**Kick-off: above-knee prosthetic leg, right side**

We build prosthetic components in small series and sell them through independent prosthetists. They want a complete above-knee leg with a processor-controlled knee for active wearers who meet slopes, stairs and chairs every day. Plan for 2000 legs a year. The prosthetist fits, aligns and services each one with hand tools.

What it has to do:

- Carry wearers of up to 125 kg and suit ISO 10328 at level P6. A hard step puts 1476 N on the heel or the forefoot.
- Brake 100 N m at the knee anywhere from straight to 90° of bend. Bend to at least 110° for sitting and kneeling.
- Run 48 hours on a charge at 8000 steps a day.
- Resist bending if the battery runs down, the control fails or the supply breaks.
- Soften each step: at least 2 mm of give between shin and foot under a hard step, and at least 7° of foot rotation either way, both self-returning.
- Stay on without straps. Every socket is made to the wearer's own cast.

What it has to fit:

- The reference wearer's knee axis is 467 mm above the floor, in an EU 44 trainer with a 10 mm heel. At most 100 mm is free between the knee axis and the end of the limb.
- Knee and calf must go under trousers: at most 100 mm front to back and 90 mm wide.
- Prosthetists' modular stock: pyramids 17 mm square at the top with 14° flanks on a 25 mm radius dome, held by four M8 set screws, and 34 mm tube. Allow at least 6° of tilt in every direction, above and below the knee.
- At most 4.5 kg with the shoe.

It is worn outdoors from -15 to 40 °C, in rain and sweat. Swimming is excluded.

## Design

**What a step does to the leg**

A 125 kg wearer stands with 1230 N. The hard step is 1476 N. On the forefoot, 166 mm ahead of the shin's line, it bends the leg with 1476 × 0.166 = 245 N m. I size for 261 N m, which lets the load act 177 mm ahead. The second case is the knee braking 100 N m while it bends.

**Braking the knee**

The thigh swings the knee, so the leg only has to resist. A friction brake of 30 mm radius with a coefficient of 0.3 needs 100 / (0.3 × 0.03) = 11 kN of clamping, adjusted several times a step. A hydraulic damper makes its own force, and control only has to set an opening.

The damper's upper pivot sits 26 mm from the knee axis. Its lever is 16.6 mm straight, 26 mm at 50° and 20 mm at 90°. A 27 mm bore with a 12 mm rod has 459 mm² of piston, so 100 N m at the shortest of these levers needs 6.0 kN, or 131 bar. A relief valve opens at 180 bar in bending (8.3 kN) and another at 60 bar in straightening (2.8 kN).

A rod on one side only would displace 113 mm² × 45 mm = 5.1 ml at every full bend. I carry a second 12 mm rod out through the lower cap, so the volume stays constant. That rod is hollow and holds a sprung piston with 27 mm of travel, or 2.1 ml, for the expansion of 26 ml of oil between -20 and 90 °C. A coil spring round the cylinder helps the shin forward.

**A valve that a small motor can turn**

A needle closing a 2 mm port against 140 bar would have to be held with 44 N. A notched rotor inside the piston, with opposed ports, carries no side load. I estimate 5 N mm to turn it. The 12 mm gear motor gives 25 N mm rated and 50 peak, and at 2200°/s it crosses the 120° travel in about 55 ms. It needs no current while the valve stands, until the return spring asked for below is added. A pin in the piston ends the rotor's travel and gives the motor its zero, so no thread sets the timing.

**Pivots and end stops**

The frame turns on a 12 mm hard-chromed shaft in two sealed needle bearings. The damper's pivots only rock, so they get wrapped composite bushes: 6.4 kN at 140 bar gives 54 MPa in the eye and 32 MPa in the lower pair.

Straightening ends on a polyurethane block of 13 × 36 mm, 20.5 mm ahead of the axis. At 100 N m it sees 4.9 kN, or 10 MPa. Two rubber bumpers end the bend at 125°, with metal lands about 1° behind them.

**A shin built round the damper**

A central tube would have to share its space with the damper. A channel with two side walls leaves the middle free. Its weakest plain section is just under the cross bar, where each wall is 28 × 6 mm. There 261 N m gives about 166 MPa at the front and rear edges. 7075-T6 yields near 500 MPa and bears some 160 alternating, of which a step from 0 to 166 takes 83; anodising lowers that, so the cyclic test decides. Cover-screw holes in the ears' rear edges would see some 300 MPa, so the upper cover screws enter from the side, on the middle line of the 28 × 8 mm ears. Bending gives 125 MPa at the ears' edges, but only 125 × 1.5 / 14 = 13 MPa beside these holes. The shaft's pull of 261 / 0.0205 = 12.7 kN adds at most 12 700 / (2 × 28 × 8) = 28 MPa. That makes 41, or some 120 with the threefold rise that a hole brings. The frame is forged as a channel, then milled in its bores, seats and faces.

The load cell bolts underneath and is one piece with the lower pyramid, which saves a joint. Its neck is 28 mm outside and 18 mm inside: 261 N m gives 146 MPa, or about 700 microstrain for the gauges. It is 42CrMo4, turned and bored to 1 mm over size, then quenched and tempered, then finished.

**Holding the limb**

The socket is copolyester sheet, draped over the wearer's cast to a wall of about 4 mm and held by suction. A valve lets air out at each step and in when its button is pressed. Fastened at its neck, about 56 mm across, the wall would see some 30 MPa. I bond a turned 114 mm dish into it where it is 120 mm across, which brings the wall to about 6 MPa. Four M6 screws join the dish to the pyramid receiver. Receiver, dish and end pad finish 91 mm above the knee axis.

**Give at the ankle**

The foot's 25 mm spindle slides and turns in two bushes inside the short 34 mm pylon. A bonded rubber bulb returns both movements. At an estimated 500 N/mm and 150 N of preload, a hard step straight down the pylon closes it by (1476 - 150) / 500 = 2.7 mm. A cross pin limits it to 5 mm and 8° either way. The carbon keel and sole leaf are bought as a 125 kg foot spring.

**Power, wires and water**

At 0.9 Ah a day, a 2.3 Ah cell lasts 61 hours. It lies behind the damper. The main board stands on the frame's front under a sealed lid; a small servo board rides on the damper in its own case. A slack loop of four wires joins them and rolls as the rod moves. Clips hold the longer leads. There are no hoses. The hollow of the knee stays open so that the socket can fold into it, so the spring gets a black zinc-flake coat and the load cell's bore has a drain.

**Making 2000 a year**

The damper's cylinder, caps and rods, the pins and the pylon are turned, because their working faces are round; rods, shafts and pin journals are ground. The head, rod eye and foot adapter are milled from 7075, the tube clamp from 42CrMo4. Three PC-ABS covers are moulded with drafted walls of 2.2 mm. Bearings, seals, valve cartridges, motor, cell and screws are bought.

**Building and servicing**

The damper is closed, filled and fitted with its spring first. Bearings, bumpers, load cell, gauges and main board go into the frame, then the damper on its two pins, then the head with its shafts. Cell and covers follow, then foot and socket. The prosthetist reaches every alignment screw from outside. Four screws free the side covers, and the cell's plug comes out once the sealant round it is cut.

**Check against the brief**

The changes asked for below aren't in the model yet, and those to valve and ankle hold up its release.

- 125 kg, ISO 10328 P6, 1476 N: to be tested. I estimate 690 MPa in the load cell's fillet. That calls for a yield of about 900. The standard promises only 650 in bar over 40 mm, but 900 in sections up to 16 mm, and the neck is hardened with a wall of 7 mm. A pulled sample from each batch and a hardness test on each cell must prove it. In 7075 the tube clamp's set-screw holes would have little margin. 42CrMo4 bears about twice the alternating stress and adds some 0.11 kg, so the clamp is made of it. The socket receiver has the same holes under the same moment and is still 7075: its stress must be worked out before release, and it too becomes steel if the margin is small. A crack in the frame or the clamp means a fall, and the clamp still goes to the cyclic test first.
- 100 N m to 90°: met in pressure, at 131 bar or less. Long stairs and slopes heat the oil, which has room to expand only up to 90 °C; how hot it gets must still be worked out. Beyond 90° of bend the lever shrinks, and 140 bar brakes only 82 N m at 110°.
- Bend of 110°: met, 125°. With the socket tilted back 7° it touches the rod eye at about 121°, so thicker bumpers and lands must end the bend before that.
- 48 hours at 8000 steps: met by calculation at room temperature, 61 hours, but without the valve's return spring; with it, and in frost, to be tested.
- Resisting bending after a fault: met for a low cell or a silent main board, when the servo board parks the valve. Missed for a sudden break in the supply or a dead servo board, which leaves the valve where it was. A spring must turn the rotor to its parked end when the motor lets go. Of the motor's 25 N mm the rotor's 5 leave 20 for it; whether that turns rotor and gears back, in frost too, must be tried first, and turning and holding against it may take at most 2.3 / 2 - 0.9 = 0.25 Ah a day.
- Ankle give: missed on the forefoot. There each bush carries 245 / 0.028 = 8.8 kN; at a friction of 0.05 the pair holds back 0.9 kN, which leaves about 0.9 mm. By the same sum the heel gives 2.3 mm. The bulb must soften to about 200 N/mm, which gives (1476 - 150 - 900) / 200 = 2.1 mm, but only 1.4 mm at a friction of 0.06, so shorter bushes must also stand further apart and their friction be measured first; a step straight down then takes 6.6 mm, so the cross pin needs 7 mm of travel, with as much room above the spindle and under the lower bush, which now meets the spindle's fillet after about 5.5 mm. Rotation: met in travel, 8°. Under that forefoot step the bushes hold it with 2 × 8800 × 0.05 × 0.0125 = 11 N m against the bulb's 8, so it can return only as the load leaves, and the softer bulb must still manage that. Stiffness, friction and return are to be tested.
- No straps: it has none, but that suction alone keeps the leg on isn't shown; hold to be tested on wearers.
- Knee height: met, 467 mm. Room under the limb: met, 91 of 100 mm.
- Trouser room: met, 90 of 100 mm deep and 80 of 90 mm wide.
- Pyramids, tube and tilt: met, 7° each way. At full sideways tilt the socket's rim clears the covers by only about 0.3 mm, which a draped wall can use up, so the covers must be cut back there.
- Mass: met. The pieces point to about 4.0 of 4.5 kg, to be weighed.
- Rain, sweat and -15 to 40 °C: to be tested. The leg won't bear immersion.
- 2000 a year: the processes suit it. The 3 × 7 mm relief valves are smaller than catalogue parts and need a supplier.

design.py (build123d, millimetres) builds the pieces and their assembly, and ends with product, the parts list, where each made piece names the folder of its shop programs. Its other words: bodies: what moves as one, the first standing still; joins: how the copies of a body hold; joints: a tree, each at 0 in the pose drawn; after: joints that move first; holds_by: the pair that keeps a setting, or hand, or load; lifted: off the floor for this move; stops: copies that meet at the end of a range; loops: pins that close a linkage; springs: their two ends; order: each copy with the way it comes from, and how far; show: about six seconds of the product at work; stands: false if it is held, hung or bolted down; mounted: what a wall, door or bench holds; along: threaded on before the wire is fixed; in_place: wound, tied or threaded where it sits; carries: the load of its use; yearly: how many are made in a year; spec: the ratings, loads, sizes and flows of such a product; turn: leaves its place by turning; drives: what moves each axis; harnesses: wires and cables with their ends, holds and runs, cut to length. Part 1 of 4:

FILE: design.py
"""Modular above-knee prosthetic leg, right side: suction socket, processor-controlled hydraulic knee, pylon, leaf foot, trainer."""
import math
from bisect import bisect
from functools import cache
from itertools import accumulate

from build123d import *

# Knee pieces have their origin on the knee axis: x to the back, y to the outer side, z up the leg.
# An outline lists corners; a third number is the radius of the arc that leads to that corner.


def polar(radius, angle):
    return radius * math.cos(math.radians(angle)), radius * math.sin(math.radians(angle))


SIDES = (-1, 1)
PITCH = {1.6: 0.35, 2: 0.4, 2.5: 0.45, 3: 0.5, 4: 0.7, 5: 0.8, 6: 1, 8: 1.25, 10: 1.5}  # ISO 261, coarse
LEAD = 0.4  # lead-in chamfer
CUP_SEAT = 3.97  # what the seat of a drawn-cup needle bearing (HK, R7 in aluminium) is wider than its shaft

# ---------------------------------------------------------------- axes and pose
KNEE_HEIGHT = 373.1
SHIN_LEAN = 47
FLEXION, FULL_FLEXION = 32, 125
KNEE_TO_SOLE, TOE_OUT = 467, 12
TILT, BACK_OFF = 7, 1260  # of each alignment joint, and the turn of its screws that frees it
CRANK, CRANK_ANGLE = 26, 46  # damper shaft in the head: a lever of 17 mm when straight, 26 at 50 degrees, 20 at 90, 13 at 110 and 5 on the stop
CRANK_PIN = polar(CRANK, CRANK_ANGLE)
LOW_PIVOT = (2.5, -182.5)
UPPER_ROOT, LOWER_ROOT, ANKLE_FOOT = 49.5, -230.5, -315  # heights of the two pyramids' roots, and of the ankle's seat on the foot

# ---------------------------------------------------------------- pyramids and receivers (modular adapter standard; z = 0 at the pyramid's root)
DOME_R, DOME_D, POST_D, PYRAMID_BASE = 25, 40, 22, 8.5
PYRAMID_TOP, PYRAMID_H, FLANK, ROOT_FILLET = 17, 11, 14, 2.5
PYRAMID_ROOT = PYRAMID_TOP - 2 * PYRAMID_H * math.tan(math.radians(FLANK))
STUD_D, STUD_PITCH, STUD_HOLE, STUD_GRIP, STUD_THREAD = 12, 1.25, 12.1, 7, 8
NUT_D, NUT_L, NUT_WELL, NUT_KEY, NUT_KEY_DEPTH = 17, 13.5, 17.5, 12.1, 5.5  # sleeve nut for a 12 mm key, 70 N m
DOWEL_D, DOWEL_L, DOWEL_X, DOWEL_OUT, DOWEL_TIGHT, DOWEL_PLAY = 4, 10, -12, 4, 0.02, 0.03  # squares the flanks and takes the leg's twist
DOME_DROP = math.sqrt(DOME_R ** 2 - (POST_D / 2) ** 2)
NUT_SEAT = -PYRAMID_BASE - STUD_GRIP
STUD_END = NUT_SEAT - STUD_THREAD
DOME = [(0, PYRAMID_H), (POST_D / 2 - LEAD, PYRAMID_H), (POST_D / 2, PYRAMID_H - LEAD), (POST_D / 2, 0),
        (DOME_D / 2, math.sqrt(DOME_R ** 2 - (DOME_D / 2) ** 2) - DOME_DROP, DOME_R)]
PYRAMID = [*DOME, (DOME_D / 2, -PYRAMID_BASE), (STUD_D / 2, -PYRAMID_BASE), (STUD_D / 2, STUD_END + 0.8), (STUD_D / 2 - 0.8, STUD_END), (0, STUD_END)]
RECEIVER_D, MOUTH, WAIST = 44, -5, 8
POCKET, POCKET_R, POCKET_TOP = 25.5, 4.2, 13.5
GRIP_Z, GRIP_D, GRIP_L = 6.5, 8, 14  # four set screws, ISO 4026 M8 x 14, which engage one diameter; 15 N m
GRIP_R = PYRAMID_TOP / 2 - (PYRAMID_H - GRIP_Z) * math.tan(math.radians(FLANK))
SEAT = [(POST_D / 2, 0), (math.sqrt(DOME_R ** 2 - (DOME_DROP + MOUTH) ** 2), MOUTH, DOME_R),
        (RECEIVER_D / 2 - (WAIST - MOUTH) * math.tan(math.radians(FLANK)), MOUTH), (RECEIVER_D / 2, WAIST)]
RECEIVER_TOP, RECEIVER_SKIRT = 25.5, -6.5  # the skirt centres the socket's rim
SOCKET_RECEIVER = [*SEAT[:2], (DOME_D / 2 + 0.5, RECEIVER_SKIRT), (RECEIVER_D / 2, RECEIVER_SKIRT), (RECEIVER_D / 2, RECEIVER_TOP - 1), (RECEIVER_D / 2 - 1, RECEIVER_TOP), (POST_D / 2, RECEIVER_TOP)]

# ---------------------------------------------------------------- pylon (34 mm tube standard)
PYLON_D, PYLON_PLAY = 34, 0.05
PYLON_SEAT = 10.5  # the tube goes in past the pyramid's top, down to the set screws
COLLAR_D, CLAMP_TOP = 41, 32.5
LUG_REACH, LUG_W, LUG_FOOT, SLIT = 29, 22, 19, 2
SLIT_END, SLIT_HOLE = 15.5, 3  # the slit lies on the side that a step pulls, so it ends in a drilled hole
LUG_ROOT, LUG_CONE_R = 11, 26  # the lug runs out into the body on a turned cone
LUG_CONE = [(COLLAR_D / 2, LUG_ROOT), (RECEIVER_D / 2, LUG_ROOT), (LUG_CONE_R, LUG_FOOT), (COLLAR_D / 2, LUG_FOOT)]
PINCH, PINCH_D, PINCH_SEAT = (23, 25.7), 6, 9  # clamp bolt M6, 10 N m
TUBE_CLAMP = [*SEAT, (RECEIVER_D / 2, LUG_FOOT), (COLLAR_D / 2, LUG_FOOT), (COLLAR_D / 2, CLAMP_TOP), (PYLON_D / 2 + LEAD, CLAMP_TOP),
              (PYLON_D / 2, CLAMP_TOP - LEAD), (PYLON_D / 2, PYLON_SEAT), (POST_D / 2, PYLON_SEAT)]

# ---------------------------------------------------------------- ankle: a torsion and shock cell (z = 0 on the foot adapter)
# The foot's spindle slides and turns in the pylon. The bulb between them is natural rubber of 90 Shore A: 500 N a mm, and 1 N m a degree.
SHOCK, TWIST = 5, 8
ANKLE_D, ANKLE_TOP, ANKLE_FLANGE, ANKLE_FILLET, ANKLE_BOLT, ANKLE_THREAD = 25, 66, 6, 3, 10, 20
ANKLE_BUSH, ANKLE_BUSH_L, ANKLE_BUSHES, ANKLE_HOLLOW = 28, 15, (14, 42), (16, 36)
ANKLE_PIN_D, ANKLE_PIN_L, ANKLE_PIN_Z = 5, 32, 60.5  # its ends stop in two windows of the pylon, inside the clamp
ANKLE_WINDOW = (ANKLE_PIN_D + ANKLE_PIN_L * math.sin(math.radians(TWIST)), ANKLE_PIN_D + SHOCK)
JOURNAL_R, ANKLE_HOLE = ANKLE_D / 2 - 0.025, ANKLE_BOLT + 0.5  # the journal leaves room for its hard coat, and for the clamp's squeeze on the upper bush
ANKLE_SPINDLE = [(0, 0), (DOME_D / 2, 0), (DOME_D / 2, ANKLE_FLANGE - LEAD), (DOME_D / 2 - LEAD, ANKLE_FLANGE), (JOURNAL_R + ANKLE_FILLET, ANKLE_FLANGE),
                 (JOURNAL_R, ANKLE_FLANGE + ANKLE_FILLET, ANKLE_FILLET), (JOURNAL_R, ANKLE_TOP - 1), (JOURNAL_R - LEAD, ANKLE_TOP),
                 (ANKLE_HOLLOW[0] / 2, ANKLE_TOP), (ANKLE_HOLLOW[0] / 2, ANKLE_HOLLOW[1]), (0, ANKLE_HOLLOW[1])]
BULB_D, BULB_BELT, BULB_RIM, BULB_CROWN, BULB_TOP, BULB_END, SHOULDER_D, SHOULDER_TOP = 51.5, 9, 48, 53, 29, -4.5, 42, 35.5
BULB_FREE = BULB_TOP + 0.3  # squeezed to fit, it holds the pin on its stop with 150 N
TUBE_R, PYLON_BORE, PYLON_END, PYLON_TOP = (PYLON_D - PYLON_PLAY) / 2, ANKLE_BUSH - 0.03, ANKLE_BUSHES[0] - 0.5, LOWER_ROOT - ANKLE_FOOT - PYLON_SEAT
PYLON_THROAT, PYLON_STEP = 25.6, ANKLE_BUSHES[1] + ANKLE_BUSH_L  # above the bushes the wall is thicker, for the windows and the clamp
PYLON = [(PYLON_BORE / 2, PYLON_END + LEAD), (PYLON_BORE / 2 + LEAD, PYLON_END), (TUBE_R - 1, PYLON_END), (TUBE_R, PYLON_END + 2), (TUBE_R, BULB_TOP), (SHOULDER_D / 2, BULB_TOP),
         (SHOULDER_D / 2, SHOULDER_TOP - 1), (SHOULDER_D / 2 - 1, SHOULDER_TOP), (TUBE_R, SHOULDER_TOP), (TUBE_R, PYLON_TOP - LEAD), (TUBE_R - LEAD, PYLON_TOP),
         (PYLON_THROAT / 2 + LEAD, PYLON_TOP), (PYLON_THROAT / 2, PYLON_TOP - LEAD), (PYLON_THROAT / 2, PYLON_STEP + LEAD), (PYLON_BORE / 2, PYLON_STEP)]
RING_D, RING_T, RING_STRETCH = 40, 3, 1.5
BULB_OUTSIDE = [(SHOULDER_D / 2 + 0.5, BULB_FREE), (BULB_D / 2, BULB_BELT, BULB_CROWN), (BULB_RIM / 2, BULB_END, BULB_CROWN)]
BULB_INSIDE = [(DOME_D / 2 + 0.4, BULB_END), (DOME_D / 2 + 0.1, ANKLE_FLANGE), (PYLON_D / 2 + 0.5, ANKLE_FLANGE), (PYLON_D / 2 + 0.1, BULB_FREE)]

# ---------------------------------------------------------------- socket; rows: height, inner and outer side, front and back, fullness, widest line
SOCKET_ROWS = ((16, -21, 21, -21, 21, 2, 2, 0), (36, -24.2, 24.2, -24.2, 24.2, 2, 2, 0), (46, -29.8, 29.8, -30.3, 29.3, 2, 2, 0), (55, -38.5, 38.5, -40.5, 36.5, 2, 2, -2), (70, -51, 51, -55, 47, 2, 2, -4),
               (90, -62.5, 62.5, -66.5, 58.5, 2, 2, -4), (115, -70.5, 70.5, -77, 64, 2, 2, -6), (150, -75, 75, -84, 68, 2.1, 2.1, -7),
               (225, -82, 86, -91, 78, 2.2, 2.2, -6), (345, -88, 97, -98, 85, 2.3, 2.3, -6))
SOCKET_WALL, BRIM_THINNING, VALVE_GLUE = 4, 0.1, 0.25  # the wall thins by a tenth toward the brim
SOCKET_END, ANCHOR_SEAT = UPPER_ROOT + RECEIVER_SKIRT, UPPER_ROOT + RECEIVER_TOP
BRIM = ((-110, 289), (-60, 291), (0, 303), (55, 324), (110, 330))
KEY_HOLE = 9
ANCHOR_X, ANCHOR_D, ANCHOR_H, ANCHOR_HUB, ANCHOR_T = -3.9, 114, 14, 58, 6  # a dish that takes the wall's load where the socket is 120 across: 261 N m pulls on it there with 6 MPa
ANCHOR = [(0, 0), (ANCHOR_HUB / 2, 0), (51.4, 3), (54.3, 8), (ANCHOR_D / 2, ANCHOR_H - 0.7), (ANCHOR_D / 2, ANCHOR_H), (ANCHOR_D / 2 - 1, ANCHOR_H), (50.5, ANCHOR_T), (0, ANCHOR_T)]
ANCHOR_SCREWS, ANCHOR_SCREW_D, ANCHOR_THREAD = [polar(16.5, a) for a in (0, 90, 180, 270)], 6, 11.5
ANCHOR_HOLE, ANCHOR_SINK = 6.6, 13.44  # ISO 10642 M6
PAD_D, PAD_T = 100, 10
VALVE_HEIGHT, VALVE_AZIMUTH, VALVE_PAD_SLOPE, VALVE_PAD_DEPTH, VALVE_HOLE = 97, 256, 50, 11, 32
VALVE_RING_D, VALVE_BARREL, VALVE_THREAD, VALVE_DEPTH, VALVE_RIM = 42, 31.8, 24, 4.2, 2.5  # it ends flush with the inside of the wall
VALVE_HEAD_D, VALVE_TOP, BUTTON_D, BUTTON_TOP, BUTTON_TRAVEL = 29, 9, 12, 10.5, 1.2
VALVE_SEAT = [(VALVE_THREAD / 2, -VALVE_DEPTH), (VALVE_THREAD / 2, 1.3), (VALVE_THREAD / 2 + 1.8, 1.3), (VALVE_THREAD / 2 + 1.8, VALVE_RIM), (VALVE_RING_D / 2 - 1.5, VALVE_RIM),
              (VALVE_RING_D / 2, 1, 1.5), (VALVE_RING_D / 2, 0), (VALVE_BARREL / 2, 0), (VALVE_BARREL / 2, LEAD - VALVE_DEPTH), (VALVE_BARREL / 2 - LEAD, -VALVE_DEPTH)]
VALVE_FLOOR, BUTTON_FOOT, SPRING_WELL = 2.5, 8.6, 9.6  # the spring lies between the first two
STEM_D, AIR_WAY, POPPET_T, POPPET_D, POPPET_WELL, POPPET_SEAT = 3, 3.6, 3, 8, 11, 1.3
VALVE_INSERT = [(POPPET_WELL / 2, -VALVE_DEPTH), (POPPET_WELL / 2, POPPET_SEAT), (AIR_WAY / 2, POPPET_SEAT), (AIR_WAY / 2, VALVE_FLOOR), (SPRING_WELL / 2, VALVE_FLOOR),
                (SPRING_WELL / 2, BUTTON_FOOT - BUTTON_TRAVEL), (BUTTON_D / 2 + 0.3, BUTTON_FOOT - BUTTON_TRAVEL), (BUTTON_D / 2 + 0.3, VALVE_TOP),
                (VALVE_HEAD_D / 2 - 3, VALVE_TOP), (VALVE_HEAD_D / 2, VALVE_TOP - 3, 3), (VALVE_HEAD_D / 2, VALVE_RIM), (VALVE_THREAD / 2 - 0.7, VALVE_RIM),
                (VALVE_THREAD / 2 - 0.7, 1), (VALVE_THREAD / 2, 1), (VALVE_THREAD / 2, 0.7 - VALVE_DEPTH), (VALVE_THREAD / 2 - 0.7, -VALVE_DEPTH)]
VENT_R, VENT_D, VENT_DEPTH = 5.6, 3, 5
DUCKBILL_R, DUCKBILL_D, DUCKBILL_L, DUCKBILL_TIGHT, DUCKBILL_WAY = 8.4, 4, 7, 0.1, 10.5  # lets air out at each step, into a vent
FINGER_FLUTES, FINGER_FLUTE_D, FINGER_FLUTE_DEPTH = 12, 6, 0.7
VALVE_BUTTON = [(0, BUTTON_TOP), (BUTTON_D / 2 - 1, BUTTON_TOP), (BUTTON_D / 2, BUTTON_TOP - 1, 1), (BUTTON_D / 2, BUTTON_FOOT), (STEM_D / 2, BUTTON_FOOT),
                (STEM_D / 2, LEAD - POPPET_T), (STEM_D / 2 - LEAD, -POPPET_T), (0, -POPPET_T)]
VALVE_SPRING = dict(wire=0.8, outer=9, active_coils=2.5, free_length=9.5, fitted_length=BUTTON_FOOT - VALVE_FLOOR)  # 9 N shut

# ---------------------------------------------------------------- knee head
HEAD_R, HEAD_W, HEAD_FLAT, HEAD_TOP = 35.5, 42, 28, UPPER_ROOT - PYRAMID_BASE
HUB_R, EYE_R, FORK_W, FORK_GAP, FORK_DEPTH, FORK_FLOOR = 11, 9, 31, 20, 12, 16
MAIN_D, MAIN_L, CRANK_D, PLATING = 12, 73, 10, 0.01  # both shafts are ground under size and chromed
BUSH_SEAT = 1.98  # what the seat of a wrapped bush (ISO 3547) is wider than its shaft
MAGNET_D, MAGNET_BORE, MAGNET_T, KEEPER_FLANGE = 16, 12, 2, 1
KEY_PIN_D, KEY_PIN_L, KEY_PIN_R, KEY_PIN_AT, KEY_PIN_END = 2, 8, 10, 205, 6.2  # a dowel in the fork keeps the magnet from turning
KEEPER_LUG, KEEPER_LUG_W = 11.2, 5
STOP_HALF, STOP_SPAN, STOP_INNER = 4, (-25, -13.5), 16  # blocks of the flexion stop inside the frame's ears
BUMPER_T, BUMPER_W, BUMPER_L = 3, 5, 4
STOP_FACE = STOP_HALF + BUMPER_T
LAND_FACE, LAND_TOP, OVERRUN = STOP_FACE - 0.4, -18.5, 1.2  # in kneeling, once the bumpers have given by this angle, the lands meet the head above the damper shaft's bore
# The extension bumper is polyurethane of 95 Shore A. It gives 1 degree to a blow of 0.4 J, 2 to 100 N m (10 MPa) and 4 to 261 N m; up to there, nothing else meets.
BUFFER, BUFFER_X, BUFFER_TIGHT = (13, 36, 8), -20.5, 0.4
BUFFER_SEAT, BUFFER_POCKET = -BUFFER[2], (BUFFER[0] - BUFFER_TIGHT, BUFFER[1] + 7)
BAR_R, BAR_BACK, BAR_SPAN, BAR_BLEND = 29.5, -11.5, (-23, -5.5), 20  # the frame's cross bar, which carries it
SKIRT_R, SKIRT_END = 33, -10  # the head's skirt passes in front of the bar
HEAD_WINDOW, HEAD_WINDOW_D = (-21, 16), 13
CUTTER_R = 3.5  # inside corners of milled pieces
MAIN_LOCK_AT, MAIN_LOCK_Y, CRANK_LOCK_Y, MAIN_LOCK_D, CRANK_LOCK_D = 140, -15, (FORK_W + FORK_GAP) / 4, 5, 3  # set screws
MAIN_FLAT, MAIN_FLAT_L = 3.8, 21  # a flat on the main shaft's back makes room for the servo's case as the bumper gives
DIMPLE, DIMPLE_PLAY = 1.5, 0.1  # their tips stand in the shafts

# ---------------------------------------------------------------- frame
EAR_R, EAR_IN, EAR_OUT, BOSS_R, BOSS_OUT, BEARING_W = 14, 22, 30, 11.5, 36.4, 14
WALL_IN, WALL_OUT, WALL_BACK = 20.5, 28, 21  # a step on the forefoot pulls on the walls' rear edges, so these have no holes below the cross bar
FOOT_IN, FOOT_OUT, FOOT_FRONT, FOOT_BLEND = 19, 26, -10, 8.5
FLOOR_TOP, FRAME_END, FLOOR_R = -193, -201, 21
BLEND_AT = math.degrees(math.acos((EAR_R + BAR_BLEND) / (BAR_R + BAR_BLEND)))
FRAME_SIDE = [(-BAR_R, 0, BAR_R), polar(EAR_R, 118), (EAR_R, 0, EAR_R), (EAR_R, -53), (WALL_BACK, -88), (WALL_BACK, FRAME_END), (-FLOOR_R, FRAME_END), (-FLOOR_R, FLOOR_TOP),
              (FOOT_FRONT - FOOT_BLEND, FLOOR_TOP), (FOOT_FRONT, FLOOR_TOP + FOOT_BLEND, -FOOT_BLEND), (-EAR_R, -170, -28),
              (-EAR_R, -polar(BAR_R + BAR_BLEND, BLEND_AT)[1]), (*polar(-BAR_R, BLEND_AT), -BAR_BLEND)]
FRAME_FRONT = [(EAR_OUT, EAR_R + 1), (EAR_OUT, -20), (WALL_OUT, -32), (WALL_OUT, -148), (FOOT_OUT, -173), (FOOT_OUT, FRAME_END)]
FRAME_GAP = [(EAR_IN, EAR_R + 1), (EAR_IN, -37), (WALL_IN, -47), (WALL_IN, -166), (FOOT_IN, -171), (FOOT_IN, FLOOR_TOP)]
FLOOR_CORNER = [(FOOT_FRONT, FOOT_OUT), (-FLOOR_R, FOOT_OUT), (-FLOOR_R, 10)]
BRIDGE_FRONT, BRIDGE_H = -22, 10
BRIDGES = ((-52, 24, -EAR_R), (-124, 22.5, -18.4))  # height, half width, back face
BAY_AT, BAY_SIZE, BAY_FLOOR = (3, -142), (23, 52), 22
BOARD_SCREW_Y = 12  # one hole in the upper bridge takes a second board screw from behind, for the servo loop's clip
SIDE_SCREWS = (-2, FOOT_OUT, -197), (0, EAR_OUT, -17.5)  # away from the walls' edges, which a step bends
FLOOR_SCREW, COVER_THREAD = (WALL_BACK, 0, -196), 5  # it holds the battery tray
PIN_THREAD, FINE = 14, 1
FLOOR_HOLE, CELL_PILOT, PILOT_DEPTH, CELL_SCREW_D, CELL_SCREW_L, CELL_SCREWS = 20, 25, 2, 5, 14, [(u * 15, v * 9.2) for u in SIDES for v in SIDES]
FRAME_TAPS = [*(((x, s * y, z), (0, -s, 0), 3, COVER_THREAD) for s in SIDES for x, y, z in SIDE_SCREWS), (FLOOR_SCREW, (-1, 0, 0), 3, COVER_THREAD)]
BRIDGE_TAPS = [((BRIDGE_FRONT, s * BOARD_SCREW_Y, z), (1, 0, 0), 2.5, back - BRIDGE_FRONT) for z, _, back in BRIDGES for s in SIDES]

# ---------------------------------------------------------------- load cell: the bright base of the knee, in one piece with its pyramid
BASE_D, BASE_END = 45, -221
GAUGE_D, GAUGE_SPAN, GAUGE_FILLET = 28, (-212.5, -206), 1  # the neck that carries the gauges
GAUGE_Z, GAUGE_H, STRIP_H, FOIL_T = GAUGE_SPAN[0] + GAUGE_FILLET, 3.2, 1.3, 0.3
GAUGE_ANGLES, GAUGE_ARC, STRIP_ARC = (-12, 12, 168, 192), 20, 180
CELL_FLANGE, CELL_BORE, CELL_FLOOR = 43, 18, -222  # the dummy rod dips into it
DRAIN_D, DRAIN_L, DRAIN_Z = 3, 14.5, CELL_FLOOR + 1  # lets rain out of the bore, on the outer side, where a step bends it least
PILOT_TOP = FRAME_END + PILOT_DEPTH - 0.3
GAUGE_NECK = [(GAUGE_D / 2 + GAUGE_FILLET, GAUGE_SPAN[0]), (GAUGE_D / 2, GAUGE_Z, -GAUGE_FILLET), (GAUGE_D / 2, GAUGE_SPAN[1] - GAUGE_FILLET),
              (GAUGE_D / 2 + GAUGE_FILLET, GAUGE_SPAN[1], -GAUGE_FILLET), (CELL_FLANGE / 2, GAUGE_SPAN[1])]
CELL_BODY = [(DOME_D / 2, BASE_END), (BASE_D / 2, BASE_END + 2.5, 2.5), (BASE_D / 2, GAUGE_SPAN[0]), *GAUGE_NECK,
             (CELL_FLANGE / 2, FRAME_END), (CELL_PILOT / 2 - 0.03, FRAME_END), (CELL_PILOT / 2 - 0.03, PILOT_TOP - LEAD),
             (CELL_PILOT / 2 - LEAD, PILOT_TOP), (CELL_BORE / 2, PILOT_TOP), (CELL_BORE / 2, CELL_FLOOR), (0, CELL_FLOOR)]
LOAD_CELL = [*DOME, *((r, LOWER_ROOT - z, *arc) for r, z, *arc in CELL_BODY)]

# ---------------------------------------------------------------- damper, rod side (z = 0 on the damper shaft)
BORE, ROD_D, SPINDLE_D = 27, 12, 3
YOKE_T, YOKE_GAP, YOKE_ROOF, YOKE_END, YOKE_FOOT, YOKE_TOE, YOKE_BOLT = 12, 5.5, -11.8, -44.8, 9, 18, 12.9
EYE_SCREW_D, EYE_SCREW_HOLE, EYE_SCREW_WELL, EYE_SCREW_SEAT = 4, 4.3, 7.4, YOKE_END + 5  # 3 N m; the damper pulls 2.8 kN at most
SERVO_SCREWS, SERVO_THREAD = ((-7.3, -28.3), (7.3, -28.3)), 3.4
PLATE_T, PLATE_W, MOTOR_SCREW = 1.2, 15, 4.5
MOTOR_D, MOTOR_L, GEARHEAD_L, MOTOR_PLAY = 12, 33, 15, 0.5
SPRING_D, SPRING_PILOT, SEAT_T = 39.4, 32.7, 1
# A hex key in the dummy rod's end tightens it to 25 N m against the piston's flats; through the pivot ring it then holds the rod while the head is tightened to 15.
HEAD_FLATS, PISTON_FLATS, PISTON_FLATS_Z, DUMMY_KEY, DUMMY_KEY_DEPTH = 36, 22, 7.5, 6, 5
ROD_THREAD, ROD_PITCH, RELIEF, SEAL_LEAD = 9, 0.75, 1.3, 1.5  # the seals clear the thread, and climb lead-ins of 15 degrees
HEAD_FACE = YOKE_END - PLATE_T
SPRING_TOP, ROD_TOP, HEAD_END = HEAD_FACE - 2.5, HEAD_FACE - 2, HEAD_FACE - 8.5
ROD_HEAD = [(6.5, HEAD_FACE), (SPRING_D / 2 - LEAD, HEAD_FACE), (SPRING_D / 2, HEAD_FACE - LEAD), (SPRING_D / 2, SPRING_TOP), (SPRING_PILOT / 2, SPRING_TOP),
            (SPRING_PILOT / 2, SPRING_TOP - 2.5), (8, SPRING_TOP - 2.5), (8, HEAD_END), (ROD_THREAD / 2, HEAD_END), (ROD_THREAD / 2, ROD_TOP), (6.5, ROD_TOP)]
CORD, GROOVE_W, GROOVE_DEPTH = 1.5, 2, 1.2  # O-rings that rest, squeezed by a fifth
GLIDE_W, GLIDE_DEPTH = 2.2, 2.45  # grooves of the PTFE glide rings on piston and rods
# the piston, from its middle
PISTON_MID, PISTON_HALF, PISTON_PLAY, DRUM_D, DRUM_BORE, DRUM_THREAD, CAVITY, CAP_SEAT = -124.8, 13, 0.1, 25.5, 20, 22, 12, 7.7
ROD_END, ROD_SHOULDER, ROD_BORE, ROD_FLOOR, JOURNAL_D, SEAL_WELL = ROD_TOP - PISTON_MID, HEAD_END - PISTON_MID, 5.5, 22, 3.1, (2.95, 2.4)
DRUM_HALF = [(BORE / 2 - GLIDE_DEPTH, GLIDE_W / 2), (BORE / 2 - PISTON_PLAY, GLIDE_W / 2), (BORE / 2 - PISTON_PLAY, GLIDE_W), (DRUM_D / 2, GLIDE_W), (DRUM_D / 2, PISTON_HALF)]
PISTON_ROD = [(DRUM_BORE / 2, CAVITY / 2), (DRUM_BORE / 2, -CAP_SEAT), (DRUM_THREAD / 2 + 0.1, -CAP_SEAT), (DRUM_THREAD / 2 + 0.1, -CAP_SEAT - RELIEF),
              (DRUM_THREAD / 2, -CAP_SEAT - RELIEF), (DRUM_THREAD / 2, -PISTON_HALF), *((r, -z) for r, z in DRUM_HALF[::-1]), *DRUM_HALF, (ROD_D / 2, PISTON_HALF),
              (ROD_D / 2, ROD_SHOULDER - SEAL_LEAD), (ROD_D / 2 - LEAD, ROD_SHOULDER), (ROD_THREAD / 2 - 0.5, ROD_SHOULDER), (ROD_THREAD / 2 - 0.5, ROD_SHOULDER + RELIEF),
              (ROD_THREAD / 2, ROD_SHOULDER + RELIEF), (ROD_THREAD / 2, ROD_END - 0.5), (ROD_THREAD / 2 - 0.5, ROD_END), (ROD_BORE / 2, ROD_END), (ROD_BORE / 2, ROD_FLOOR),
              (JOURNAL_D / 2, ROD_FLOOR), (JOURNAL_D / 2, CAVITY / 2 + SEAL_WELL[1]), (SEAL_WELL[0], CAVITY / 2 + SEAL_WELL[1]), (SEAL_WELL[0], CAVITY / 2)]
DUMMY_END, RESERVOIR_END, RESERVOIR_D, BREATHER_D, CAP_PILOT = 70.7, 60, 10, 3.4, DRUM_BORE - 0.01
KEY_PILOT, KEY_FLOOR = DUMMY_KEY - 0.1, DUMMY_END - DUMMY_KEY_DEPTH - 0.5
DUMMY_ROD = [(CAP_PILOT / 2 - 0.2, CAVITY / 2), (CAP_PILOT / 2, CAVITY / 2 + 0.2), (CAP_PILOT / 2, CAP_SEAT), (DRUM_THREAD / 2 - LEAD, CAP_SEAT), (DRUM_THREAD / 2, CAP_SEAT + LEAD),
             (DRUM_THREAD / 2, PISTON_HALF), (ROD_D / 2, PISTON_HALF), (ROD_D / 2, DUMMY_END - SEAL_LEAD), (ROD_D / 2 - LEAD, DUMMY_END), (KEY_PILOT / 2, DUMMY_END),
             (KEY_PILOT / 2, KEY_FLOOR), (BREATHER_D / 2, KEY_FLOOR), (BREATHER_D / 2, RESERVOIR_END), (RESERVOIR_D / 2, RESERVOIR_END), (RESERVOIR_D / 2, CAVITY / 2 + SEAL_LEAD), (RESERVOIR_D / 2 + LEAD, CAVITY / 2)]
CHECK_D, CHECK_R, CHECK_TIGHT, STOP_PIN_AT = 3, 7.7, 0.02, 30
CARTRIDGES = [polar(CHECK_R, STOP_PIN_AT + a) for a in (0, 90, 180, 270)]  # the first place takes the stop pin above and the relief valve below
UPPER_RELIEF = polar(CHECK_R, STOP_PIN_AT + 45)
# The valve turns clockwise from its rest. At 0, where it is parked, bending has 0.05 square mm (22 degrees a second under 60 N m) and straightening is free.
# Up to 30, the narrow notch opens bending to 0.26 (120 degrees a second) while straightening closes to a cushion of 1.
# From 60 to 90 the wide notch meters the heel's rise: 1.9 to 3.8 square mm, or 8 to 2 N m at 300 degrees a second. At 120 both ways are free.
# The rotor bears only its seal and the flow, 5 N mm, and stays where it is put. It crosses its travel in 60 ms, so each direction gets its own setting as the knee turns round.
PORT_D, PORT_Z, VALVE_TRAVEL, LOBE_HALF = 2, 3.3, 120, 52.5
PORT_PAIRS = ((PORT_Z, -58.5), (-PORT_Z, -43.5))  # straightening, bending: height and angle
NOTCH_ANGLES = (-60, 0, 60)
NOTCHES = ((PORT_Z, 0.4, (1.2, 0.4, 1.2)), (-PORT_Z, 0.4, (-0.05, 0.4, 1)), (-PORT_Z, 1.6, (-0.9, 0.15, 1.35)))  # straightening, stance, swing: height, width and depths
ROTOR_D, ROTOR_H, ROTOR_WAIST, ROTOR_HUB, ROTOR_FOOT, ROTOR_END = DRUM_BORE - 0.03, 10, 8, 5.4, 12.4, CAVITY / 2 - 0.1
VALVE_ROTOR = [(SPINDLE_D / 2, ROTOR_END), (ROTOR_HUB / 2, ROTOR_END), (ROTOR_HUB / 2, ROTOR_H / 2), (ROTOR_D / 2 - LEAD, ROTOR_H / 2), (ROTOR_D / 2, ROTOR_H / 2 - LEAD),
               (ROTOR_D / 2, -ROTOR_H / 2), (ROTOR_FOOT / 2, -ROTOR_H / 2), (ROTOR_FOOT / 2, -ROTOR_END), (SPINDLE_D / 2, -ROTOR_END)]
STOP_PIN_D, STOP_PIN_L, STOP_PIN_END, STOP_SLOT, ROTOR_SCREW_Z = 2, 6, 4, 2.5, -2.5  # pin and ports are in one piece, slot and notches in another, so no joint sets the timing
SPINDLE_TOP, SPINDLE_END, D_FLAT, FLAT_L, COUPLING_D, COUPLING_L = -55, PISTON_MID - ROTOR_H / 2, 1, 6, 5, 14
SPINDLE_L, FLAT_RUN_OUT = SPINDLE_TOP - SPINDLE_END, 8  # a cone and the upper flat's round end lead it through the seal
VALVE_SPINDLE = [(0, 0), (SPINDLE_D / 2 - LEAD, 0), (SPINDLE_D / 2, -SEAL_LEAD), (SPINDLE_D / 2, -SPINDLE_L), (0, -SPINDLE_L)]
FLOAT_AT, FLOAT_L, FLOAT_TAIL, FLOAT_R = 16, 6, 27, RESERVOIR_D / 2 - 0.04  # accumulator piston: 2.1 ml for 26 ml of oil, from -20 to 90 degrees C
FLOAT_HALF = [(RESERVOIR_D / 2 - GROOVE_DEPTH, GROOVE_W / 2), (FLOAT_R, GROOVE_W / 2), (FLOAT_R, FLOAT_L / 2 - LEAD), (FLOAT_R - LEAD, FLOAT_L / 2)]
ACCUMULATOR_PISTON = [(0, FLOAT_TAIL), (2.75, FLOAT_TAIL), (2.75, FLOAT_L), *((r, FLOAT_L / 2 + z) for r, z in FLOAT_HALF[::-1]), *((r, FLOAT_L / 2 - z) for r, z in FLOAT_HALF), (0, 0)]
FLOAT_RANGE = [ROTOR_END - FLOAT_AT, RESERVOIR_END - FLOAT_TAIL - FLOAT_AT]
FLOAT_TAP = (3, 5)  # a screw through the breather holds it in place for filling
ACCUMULATOR_SPRING = dict(wire=0.8, outer=8.8, active_coils=18, free_length=66, fitted_length=RESERVOIR_END - FLOAT_AT - FLOAT_L)  # 1 to 2.6 bar

# ---------------------------------------------------------------- damper, cylinder side (z = 0 on the pivot pins)
TUBE_FOOT, TUBE_TOP, TUBE_D, TUBE_THREAD, CUP_TOP, SHOULDER = 7.8, 102, 32, 33, 19, 29
FILL_Z, FILL_D, FILL_FACE, FILL_SPOT, FILL_WELL = (CUP_TOP + SHOULDER) / 2, 4, 17.5, 8, (6.6, 0.75)  # filled under vacuum; the screw is flush with the collar, and no seal passes its hole
GLAND_D, GLAND_T, GLAND_L, GLAND_CONE = 28, 7.1, 10.5, (3.7, 5.6)
CLIP_GROOVE, CLIP_SLOT, CLIP_T = 29.4, 1.3, 1.2  # circlip DIN 472 28 x 1.2, in a mouth that is wider than the seals
TUBE_MOUTH = [(GLAND_D / 2 + 0.3, 0), (GLAND_D / 2, 0.3), (GLAND_D / 2, GLAND_L - GLAND_T - CLIP_SLOT), (CLIP_GROOVE / 2, GLAND_L - GLAND_T - CLIP_SLOT),
              (CLIP_GROOVE / 2, GLAND_L - GLAND_T), (GLAND_D / 2, GLAND_L - GLAND_T), (GLAND_D / 2, GLAND_L - GLAND_CONE[1]), (BORE / 2, GLAND_L - GLAND_CONE[0])]
CYLINDER = [*((r, TUBE_FOOT + z) for r, z in TUBE_MOUTH), *((r, TUBE_TOP - z) for r, z in TUBE_MOUTH[::-1]), (TUBE_D / 2 - LEAD, TUBE_TOP), (TUBE_D / 2, TUBE_TOP - 1),
            (TUBE_D / 2, SHOULDER + 4), (SPRING_PILOT / 2, SHOULDER + 3), (SPRING_PILOT / 2, SHOULDER), (SPRING_D / 2, SHOULDER), (SPRING_D / 2, CUP_TOP), (TUBE_THREAD / 2 - 0.7, CUP_TOP),
            (TUBE_THREAD / 2 - 0.7, CUP_TOP - 2), (TUBE_THREAD / 2, CUP_TOP - 2), (TUBE_THREAD / 2, TUBE_FOOT + 0.7), (TUBE_THREAD / 2 - 0.7, TUBE_FOOT)]
GLAND_SEAL, ROD_SEAL, WIPER, WIPER_R = 2, 4.3, 8.9, ROD_D / 2 + 0.88
GUIDE_R, SPIGOT_R, GLAND_R = ROD_D / 2 + 0.03, BORE / 2 - 0.03, GLAND_D / 2 - 0.03
CYLINDER_CAP = [(GUIDE_R + LEAD, 0), (GUIDE_R, LEAD), (GUIDE_R, ROD_SEAL - GLIDE_W / 2), (ROD_D / 2 + GLIDE_DEPTH, ROD_SEAL - GLIDE_W / 2), (ROD_D / 2 + GLIDE_DEPTH, ROD_SEAL + GLIDE_W / 2),
                (GUIDE_R, ROD_SEAL + GLIDE_W / 2), (GUIDE_R, WIPER - 0.65), (WIPER_R, WIPER - 0.65), (WIPER_R, WIPER + 0.65), (GUIDE_R, WIPER + 0.65), (GUIDE_R, GLAND_L),
                (8.5, GLAND_L), (8.5, GLAND_T), (GLAND_R, GLAND_T), (GLAND_R, GLAND_CONE[1]), (SPIGOT_R, GLAND_CONE[0]), (SPIGOT_R, GLAND_SEAL + GROOVE_W / 2),
                (BORE / 2 - GROOVE_DEPTH, GLAND_SEAL + GROOVE_W / 2), (BORE / 2 - GROOVE_DEPTH, GLAND_SEAL - GROOVE_W / 2), (SPIGOT_R, GLAND_SEAL - GROOVE_W / 2), (SPIGOT_R, 0)]
CUP_D, CUP_END, CUP_HALF, CUP_BAR, CUP_FLOOR, CUP_HOLE = 39, -8, 18, 7.8, 4.5, 13
PIVOT_RING = [(CUP_HOLE / 2, CUP_END), (CUP_HOLE / 2, TUBE_FOOT - 0.2), (TUBE_THREAD / 2 + 0.2, TUBE_FOOT - 0.2), (TUBE_THREAD / 2 + 0.2, TUBE_FOOT + 1.8), (TUBE_THREAD / 2, TUBE_FOOT + 1.8),
              (TUBE_THREAD / 2, CUP_TOP), (CUP_D / 2 - LEAD, CUP_TOP), (CUP_D / 2, CUP_TOP - LEAD), (CUP_D / 2, CUP_END)]
PIN_D, PIN_L, PIN_HEAD, PIN_HEAD_T, PIN_KEY, PIN_KEY_DEPTH = 10, 18.5, 18, 1.5, 6, 5  # 200 MPa in the journal under 100 N m, 265 when the relief valve opens
PIN_SHOULDER, PIN_RELIEF, PIN_JOURNAL, PIN_FILLET, PIN_CORE = FOOT_IN - FOOT_OUT, 1.1, PIN_D - 0.03, 1, PIN_THREAD / 2 - 0.65
PIVOT_PIN = [(0, PIN_HEAD_T), (PIN_HEAD / 2 - LEAD, PIN_HEAD_T), (PIN_HEAD / 2, PIN_HEAD_T - LEAD), (PIN_HEAD / 2, 0), (PIN_CORE, 0), (PIN_CORE, -PIN_RELIEF), (PIN_THREAD / 2, -PIN_RELIEF),
             (PIN_THREAD / 2, PIN_SHOULDER + 0.6), (PIN_CORE, PIN_SHOULDER), (PIN_JOURNAL / 2 + PIN_FILLET, PIN_SHOULDER), (PIN_JOURNAL / 2, PIN_SHOULDER - PIN_FILLET, -PIN_FILLET),
             (PIN_JOURNAL / 2, 1 - PIN_L), (PIN_D / 2 - LEAD, -PIN_L), (0, -PIN_L)]
TOP_PIVOT = polar(CRANK, CRANK_ANGLE - FLEXION)
DAMPER_L = math.dist(TOP_PIVOT, LOW_PIVOT)
DAMPER_LEAN = math.degrees(math.asin((TOP_PIVOT[0] - LOW_PIVOT[0]) / DAMPER_L))
EXTENSION_SPRING = dict(wire=3.2, outer=SPRING_D, active_coils=10, free_length=186, fitted_length=DAMPER_L + SPRING_TOP - SHOULDER - SEAT_T)  # 140 N with the knee straight

# ---------------------------------------------------------------- covers
CHEEK_AT, CHEEK_R, CHEEK_IN, CHEEK_OUT, CHEEK_CREASE, CAP_CROWN = (-1, -4), 40.5, 22, 40, 29, 6
CREASE_LAP, COVER_WALL, SEAM, RIM_EDGE, DRAFT, SHUT_OFF = 1.6, 2.2, 0.3, 1.2, 1, 4
CALF_END, HOLLOW_FOOT = -213, -47
# rows: height, front, back, half width, half width between the creases, crown of the front, half width of the flat back, squareness of the back
CALF_ROWS = ((CALF_END - 3, -25.5, 41, 29, 17.5, 3.5, 3, 0.9), (-170, -30.5, 44, 33.5, 22, 3.5, 3, 0.8), (-120, -34, 44, 35, 24, 3.5, 3, 0.65), (-85, -34.5, 41.5, 35.5, 25, 3.5, 8, 0.5),
             (-62, -34.6, 35.5, 36.5, 25.6, 3.2, 18, 0.2), (-47, -35, 32, 37.5, 26.2, 2.8, 23, 0), (-30, -39.8, 34, 39, 27.4, 4.8, 26, 0),
             (CHEEK_AT[1] - 9, -45, 38.8, CHEEK_OUT - 0.1, CHEEK_CREASE - 0.2, CAP_CROWN - 0.1, CHEEK_CREASE - CREASE_LAP, 0),
             (CHEEK_AT[1], CHEEK_AT[0] - CHEEK_R + CREASE_LAP - CAP_CROWN, CHEEK_AT[0] + CHEEK_R, CHEEK_OUT, CHEEK_CREASE, CAP_CROWN, CHEEK_CREASE - CREASE_LAP, 0))
CAP_END = -23.5  # the knee cap hides the head at every angle, so that no gap opens to a finger
SOCKET_SWEEP = [(0, 30), (29.5, 30), (30, 39), (41, 51), (54, 66), (67, 85), (72, 96), (76, 135), (0, 135)]  # the room that the socket takes in any alignment
SWEEP_ANGLES = (110, FULL_FLEXION + OVERRUN)  # where its rim passes the cheeks, and on the stop
FRONT_SLOT, FRONT_SLOT_DEPTH = (-65, 30, 2.5), 1.2  # height, width and opening; a floor keeps the rain out
FRONT_GROOVES, FRONT_GROOVE_DEPTH = ((-175, 18, 1.8), (-186, 18, 1.8)), 0.7
FLUTE = ((1, 37.7, -123), (-2, 35.4, -197), 6.5)  # the centres of its two round ends, and their radius
SWITCH_AT, SWITCH_HOLE, SWITCH_DISH, SWITCH_D, SWITCH_T = (-6.5, -41), 13, 31, 15, 2.5
TONGUES = (-180, -137, -63, CHEEK_AT[1])  # heights of the front cover's tongues
TONGUE, TONGUE_BACK, RIB_T, TONGUE_PLAY = (1.5, 2, 8), 7, 1.3, 0.15  # each lies in a notched rib of the side cover, and the second between two more
COVER_HOLE = 3.6
JACK_X, JACK_Z, JACK_WALL, CAP_D, CAP_TAB, CAP_STRAP = 40, -135, 1.8, 14, 14, 14

# ---------------------------------------------------------------- electrics
BOARD_T, MAIN_BOARD, SERVO_BOARD, SERVO_BOARD_TOP = 1, (32, 80), (19, 23), -9.5
BOARD_MID = (BRIDGES[0][0] + BRIDGES[1][0]) / 2
MOTOR_PINS, MOTOR_PIN_PITCH, MOTOR_PIN_BACK, MOTOR_PIN_HOLE = 8, 1.27, 25.2, 0.6
MAIN_HOLE_D, SERVO_HOLE_D = 2.7, 2.2
SERVO_NETS = ("VBAT", "GND", "SDA", "SCL")
PLUG_SIDE, PLUG_END = (size / 2 - 3.4 for size in MAIN_BOARD)

MAIN_PLUGS = {"J1": (-3.5, PLUG_END, 180, 4), "J2": (PLUG_SIDE, 3, 90, 3), "J3": (PLUG_SIDE, 14, 90, 5),
              "J4": (-PLUG_SIDE, -12, 270, 2), "J5": (-3.5, -PLUG_END, 0, 4), "J6": (-PLUG_SIDE, -23, 270, 3)}  # place, turn, pins
CASE_WALL, CASE_PLAY, LOW_PARTS, HIGH_PARTS = 0.8, 0.15, 1.8, 3.2  # the boards' cases, and the room that they leave over the boards
BEEPER_AT, BEEPER_ROOM, BEEPER_H, SOUND_PORT = (4, 27.5), 10, 4, 4
CASE_BULGE, CASE_DRAFT = (8, -26.8), 0.6  # width and top of the room for the servo's plug
CASE_WAY = Pos(*polar(SPRING_D / 2, 141), HEAD_FACE) * Rot(0, 0, 165)  # the servo's case clamps its wires on the rod head as far as the rim, where its spout turns them down
LOOM_D, SPOUT_L, SPOUT_R, SPOUT_TURN, SPOUT_DROP, SPOUT_WALL, SPOUT_GAP = 1.7, 11.5, 3, 75, 3.5, 1, 1.1
SPOUT_BEND = Pos(0, 0, LOOM_D / 2 - SPOUT_R) * Rot(0, SPOUT_TURN, 0) * Pos(0, 0, SPOUT_R)  # the end of the wires' bend, from the rim
BATTERY, BATTERY_PLAY, TRAY_WALL, TRAY_H, TRAY_FOOT = (10.5, 34, 52), 0.2, 1.4, 5, (30, 7)
TRAY_SEAT, TRAY_HOLE, TRAY_SINK = 1.9, 3.4, 6.72  # ISO 10642 M3: its head lies flush in a well, 1.3 clear of the cell
BATTERY_PLACE = Pos(30.9, 0, -181.5) * Rot(0, 4.5, 0)  # it leans back with the damper
BATTERY_PAD = (40, 16, 6)
ARCH, ARCH_TOP = ((WALL_BACK, 24), (JACK_X, 8.5)), JACK_Z + 8  # the tray's arch carries the charge socket over the damper, and stands on both walls
VIBRATOR_D, VIBRATOR_T, VIBRATOR_SEAT, VIBRATOR_AT = 10, 3, 10.5, (4, WALL_OUT - 0.8, -92)
CLIP, CLIP_WAY, CLIP_NOTCH, CLIP_THREAD = (6, 10, 2.4), 4.5, 1.5, 4.2  # a cable clip's screw is its origin, and its wires run along X
CLIPS = (Plane((-FLOOR_R, -0.5, -197), (0, 0, 1), (-1, 0, 0)), Plane((3, -WALL_OUT, -103), (-1, 0, 0), (0, -1, 0)),
         Plane((SWITCH_AT[0] + CLIP_WAY, -WALL_OUT, -62), (0, 0, -1), (0, -1, 0)), Plane((3, WALL_OUT, -106), (1, 0, 0), (0, 1, 0)),
         Plane((BRIDGES[0][2], -BOARD_SCREW_Y, BRIDGES[0][0]), (0, 0, 1), (1, 0, 0)))  # gauges, battery, switch, charger, servo loop

# ---------------------------------------------------------------- foot (z = 0 under the shoe's heel)
ADAPTER_TOP = KNEE_TO_SOLE + ANKLE_FOOT
ADAPTER_W, ADAPTER_BACK, ADAPTER_DEPTH, ADAPTER_BOSS, KEEL_SLOPE = 52, 32, 26, 5, 24
NOSE_REACH, NOSE_TOP, NOSE_CORNER = 33.5, ADAPTER_TOP - 27, 3  # the keel bears on a straight nose, across its whole width
NOSE = [(-27, 0), (-33, 0.12, 150), (-35.9, 3.1, 3)]  # along the seat: the run-out on which the keel rolls, and the round edge
KEEL_W, KEEL_T, SOLE_W, SOLE_T, LEAF_CORNER = 56, 8, 50, 6, 22  # carbon-epoxy: 1476 N gives 405 MPa in the keel from the toe, 275 in the sole leaf from the heel
LEAF_JOINT, LEAF_BOLT_Y, KEEL_BOLT_Y = (-154, 41), 13, 16  # the leaves meet here
KEEL_WASHER, LEAF_WASHER = (8.4, 16, 1.6), (5.3, 10, 1)  # ISO 7089
KEEL_NOSE, KEEL_FLAT, KEEL_R, KEEL_RISE, KEEL_TAIL = 12, 18, 70, 47, 34
SOLE_TOE = (12, (60, 17), 11)  # straights and bends (inner radius, angle) from the bolts forward
SOLE_HEEL = (37, (100, 5), 58, (100, -10), 43, (100, 5), 30)  # and backward
WEDGE_SPAN, WEDGE_T = (-54, -6), 20  # at a modulus of 3 MPa the heel gives 17 mm under 824 N
SHELL_BEDS = ((-200, -105), (-15, 50))  # the shell's floor is moulded to the leaf under ball and heel
SHELL_ROWS = ((-216, -35, 32, 36, 71, 2.6, 5, 50), (-160, -41, 37, 29.5, 73, 2.5, 5, 41), (-120, -40, 38, 29, 91, 2.4, 5, 41), (-60, -37, 38, 30, 131, 2.8, 5, 44),
              (-20, -35, 36, 33, 148, 3.4, 5, 48), (69, -34, 34, 30, 158, 3.4, 6, 52))
SHELL_DOMES, SHELL_WALL, SHELL_LEDGE, SHELL_RIB = (26, 36), 2.5, 10, 4
SHELL_RIM = ((-240, 150), (-120, 135), (-70, 118), (-25, 105), (5, 105), (35, 109), (60, 105), (90, 92))

# ---------------------------------------------------------------- trainer
SOLE_PLAN = ((-227, -5), (-217, -31), (-190, -46), (-155, -48.5), (-110, -46.5), (-60, -43), (0, -41), (40, -39.5), (66, -25), (76, 0),
             (66, 25), (40, 39.5), (0, 41.5), (-60, 44), (-120, 45.5), (-160, 43.5), (-194, 38), (-218, 21))
SOLE_ROLL, SOLE_FLARE = 5, ((-2, 5), (62, -5))  # the tread's edge is rolled under; the sides spread toward it: height and spread
TREAD_LINE = ((-240, 44), (-200, 20), (-150, 6), (-60, 1), (40, 0), (90, 9))
WELT_LINE = ((-240, 53), (-200, 30), (-150, 17), (-60, 11), (40, 10), (90, 15))
INSOLE_LINE = ((-240, 59), (-200, 39), (-150, 28), (-60, 25), (40, 30), (90, 33))
COLLAR_LINE = ((-240, 165), (-120, 162), (-60, 141), (-28, 122), (-3, 103), (18, 90), (36, 85), (50, 92), (61, 104), (72, 110), (90, 110))
UPPER_ROWS = ((-224, -41, 36, 0, 80, 2.6, 4, 50), (-160, -47, 42, 0, 82, 2.5, 4, 38), (-120, -46, 44, 0, 98, 2.4, 4, 36), (-60, -42, 43, 0, 138, 2.8, 4, 40),
              (-20, -40, 41, 0, 155, 3.4, 4, 44), (75, -39, 39, -30, 165, 3.4, 4, 48))
UPPER_DOMES, UPPER_WALL, PANEL_T = (32, 41), 5, 1.2
TREAD_PITCH, TREAD_DEPTH, TREAD_WAVE = 15, 4, 4
TOE_PANEL = [(-240, 0), (-240, 120), (-148, 120), (-141, 66), (-102, 22, -75), (-102, 0)]
QUARTER_PANEL = [(-100, 0), (-100, 24), (-115, 50), (-105, 66), (-85, 47), (-66, 59), (-75, 84), (-66, 82), (-8, 65), (62, 73, -66), (90, 84), (90, 0)]
PIPING_LINE, PIPING_HEEL = ((-66, 82), (-38, 73.8), (-8, 65), (14, 59), (34, 60), (50, 66), (62, 73), (69, 76)), 77.5
EYESTAY_PANEL = [(-139, 68), (-146, 120), (-42, 150), (-36, 127), (-22, 116), (-38, 92), (-64, 87), (-78, 86), (-68.5, 60), (-85, 50), (-105, 69), (-122, 75)]
EYELET, EYELET_D = (-40, 116), 5
THROAT = [(-134, 11), (-90, 20), (-58, 27), (0, 29)]
TONGUE_TIP, TONGUE_PAD = (-34, 22), 3  # where the shoe's tongue ends, and the radius of its corners
COLLAR_PAD, COLLAR_STATIONS, HEEL_TAB = 8, (-20, -3, 18, 36, 48, 56, 62), 109  # the collar's roll rises to a tab over the heel
SHOE_AHEAD = -4
LACE_D, LACE_STATIONS, BOW_AT = 4, (-126, -110, -94), -78


# ---------------------------------------------------------------- sculpted forms
def oval(x, y0, y1, z0, z1, above, below, mid):
    """Section across X, widest at height mid; above and below say how full it is (2 is an ellipse)."""
    y, half, edges = (y0 + y1) / 2, (y1 - y0) / 2, []
    for high, power in ((z1 - mid, above), (z0 - mid, below)):
        turns = [k * math.pi / 400 for k in range(401)]
        rise = [abs(math.sin(t)) ** (2 / power) if 0 < k < 400 else 0 for k, t in enumerate(turns)]
        fine = [Vector(x, y + half * math.copysign(abs(math.cos(t)) ** (2 / power), math.cos(t)), mid + high * r) for t, r in zip(turns, rise)]
        run = [0, *accumulate((b - a).length for a, b in zip(fine, fine[1:]))]
        spots = [(bisect(run, s := run[-1] * k / 12) - 1, s) for k in range(1, 12)]
        points = [fine[0], *(fine[i] + (fine[i + 1] - fine[i]) * ((s - run[i]) / (run[i + 1] - run[i])) for i, s in spots), fine[-1]]
        ways = [Vector(0, 0, way * high).normalized() * (run[-1] / 12) for way in (1, -1)]
        edges.append(Edge.make_spline(points, ways, parameters=list(range(13)), scale=False))
    return Wire(edges)


def flank(z, front, back, half, crease, crown, flat, square, wall):
    """Section across Z of a side cover's form: from the crease over the side to the back, and drafted from there to the middle."""
    mid, ends = (front + crown - CREASE_LAP + back) / 2, []
    for x, y, lean, full in ((front + crown - CREASE_LAP, crease - CREASE_LAP, 0.18, 0.55), (back, flat, 0.18 - 0.14 * square, 0.55 + 0.25 * square)):
        way = math.copysign(1, mid - x)
        inward = Vector(way * full * (half - y), -lean * abs(mid - x)).normalized()
        tip, top = Vector(x, y, z) + inward * wall, Vector(mid, half - wall, z)
        run, rise, _ = top - tip
        foot = Vector(tip.X - way * (tip.Y + wall) * math.tan(math.radians(SHUT_OFF)), -wall, z)
        ends.append((foot, tip, tip + (lean * run, full * rise), top - (full * run, 0), top))
    (a, *fore), (b, *aft) = ends
    return Wire([Edge.make_line(a, fore[0]), Edge.make_bezier(*fore), Edge.make_bezier(*aft[::-1]), Edge.make_line(aft[0], b), Edge.make_line(b, a)])


def crowned(z, front, back, half, crease, crown, flat, square, wall):
    """Section across Z of the front cover's form, carried on past its creases."""
    over = 1.25 + wall / 10
    points = [Vector(x, side * y, z) for side in SIDES for x, y in ((CHEEK_AT[0] - 4 + wall, (over + 0.1) * crease), (front + wall + crown * over ** 2, over * crease))[::side]]
    return Wire([*Wire.make_polygon(points, close=False).edges(), Edge.make_bezier(points[-1], (front + wall - crown * over ** 2, 0, z), points[0])])


def even(rows, count):
    """Rows at even steps, on curves that pass through the given ones and never overshoot them."""
    steps = [math.hypot(b[0] - a[0], max(abs(v - u) for u, v in zip(a[1:5], b[1:5]))) for a, b in zip(rows, rows[1:])]
    rates = [[(v - u) / h for u, v in zip(a, b)] for a, b, h in zip(rows, rows[1:], steps)]
    slopes = [rates[0], *([2 * p * q / (p + q) if p * q > 0 else 0 for p, q in zip(a, b)] for a, b in zip(rates, rates[1:])), rates[-1]]
    out = []
    for i in range(count):
        s, k = i * sum(steps) / (count - 1), 0
        while k < len(steps) - 1 and s > steps[k]:
            s, k = s - steps[k], k + 1
        t, h = s / steps[k], steps[k]
        out.append([(1 + 2 * t) * (1 - t) ** 2 * a + t * (1 - t) ** 2 * h * p + t * t * (3 - 2 * t) * b + t * t * (t - 1) * h * q for a, b, p, q in zip(rows[k], rows[k + 1], slopes[k], slopes[k + 1])])
    return out


def domed(row, depth):
    """Rows that close an end over depth."""
    x, y0, y1, z0, z1, above, below, mid = row
    y = (y0 + y1) / 2
    return [(x + depth * (1 - math.sqrt(1 - f * f)), y + (y0 - y) * f, y + (y1 - y) * f, mid + (z0 - mid) * f, mid + (z1 - mid) * f, above, below, mid)
            for f in (0.12, 0.2, 0.3, 0.4, 0.5, 0.6, 0.7, 0.8, 0.87, 0.93, 0.97, 0.99, 1)]


@cache
def form(rows, wall=0, domes=(0, 0), count=30):
    """A smooth solid along X through oval rows, its ends domed over the given depths. With wall: the room inside."""
    rows = list(rows) if any(domes) else even(rows, 2 * count)
    near = [(rows[max(k - 1, 0)], rows[min(k + 1, len(rows) - 1)]) for k in range(len(rows))]
    rows = [(r[0], *(r[i] + wall * math.hypot(1, (b[i] - a[i]) / (b[0] - a[0])) * (1 if i % 2 else -1) for i in range(1, 5)), *r[5:]) for r, (a, b) in zip(rows, near)]
    for way, depth in zip((1, -1), domes):
        if depth:
            first, *rest = rows[::way]
            rows = (domed((first[0] + way * wall, *first[1:]), way * (depth - wall)) + rest)[::way]
    return Solid.make_loft([oval(*r) for r in even(rows, count)])


@cache
def calf_form(section, wall=0):
    """The shin, and above it the knee, which is its last section turned over the top. With wall: the room inside."""
    wires = [section(*row, wall) for row in even(CALF_ROWS, 40)]
    centre = Vector(CHEEK_AT[0], 0, CHEEK_AT[1])
    fore = Face(wires[-1]).split(Plane.YZ.offset(centre.X), Keep.BOTTOM)
    with BuildPart() as calf:
        add(Solid.make_loft(wires))
        revolve(fore, Axis(centre, (0, 1, 0)), 180 if section is flank else 80)
    return calf.part


def summit(x):
    """A plane on the middle of the shoe's instep, tangent to it."""
    point, normal = max(form(UPPER_ROWS, -PANEL_T, UPPER_DOMES).find_intersection_points(Axis((x, 0, 0), (0, 0, 1))), key=lambda hit: hit[0].Z)
    return Plane(point, x_dir=(normal.Z, 0, -normal.X), z_dir=(normal.X, 0, normal.Z)).location


# ---------------------------------------------------------------- sketches and features that pieces share
UP, DOWN = (Align.CENTER, Align.CENTER, Align.MIN), (Align.CENTER, Align.CENTER, Align.MAX)
ALONG_Z = Plane((0, 0, 0), x_dir=(0, 0, 1), z_dir=(1, 0, 0))


def outline(corners, plane=Plane.XZ):
    with BuildSketch(plane) as sketch:
        with BuildLine():
            for a, b in zip(corners, [*corners[1:], corners[0]]):
                RadiusArc(a[:2], b[:2], b[2]) if len(b) > 2 else Line(a[:2], b)
        make_face()
    return sketch.sketch


def both_sides(half):
    return [*half, *((-u, v) for u, v in half[::-1])]


def band(lower, upper):
    """Side view between two flowing lines."""
    with BuildSketch(Plane.XZ) as sketch:
        with BuildLine():
            Spline(*lower)
            Spline(*upper)
            Line(lower[0], upper[0])
            Line(lower[-1], upper[-1])
        make_face()
    return sketch.sketch


def height_of(line, x):
    return min(Edge.make_spline([Vector(*point) for point in line]).positions([k / 400 for k in range(401)]), key=lambda point: abs(point.X - x)).Y


def drilled(at, along, d, depth):
    add(Solid.make_cylinder(d / 2, depth, Plane(at, z_dir=along)), mode=Mode.SUBTRACT)
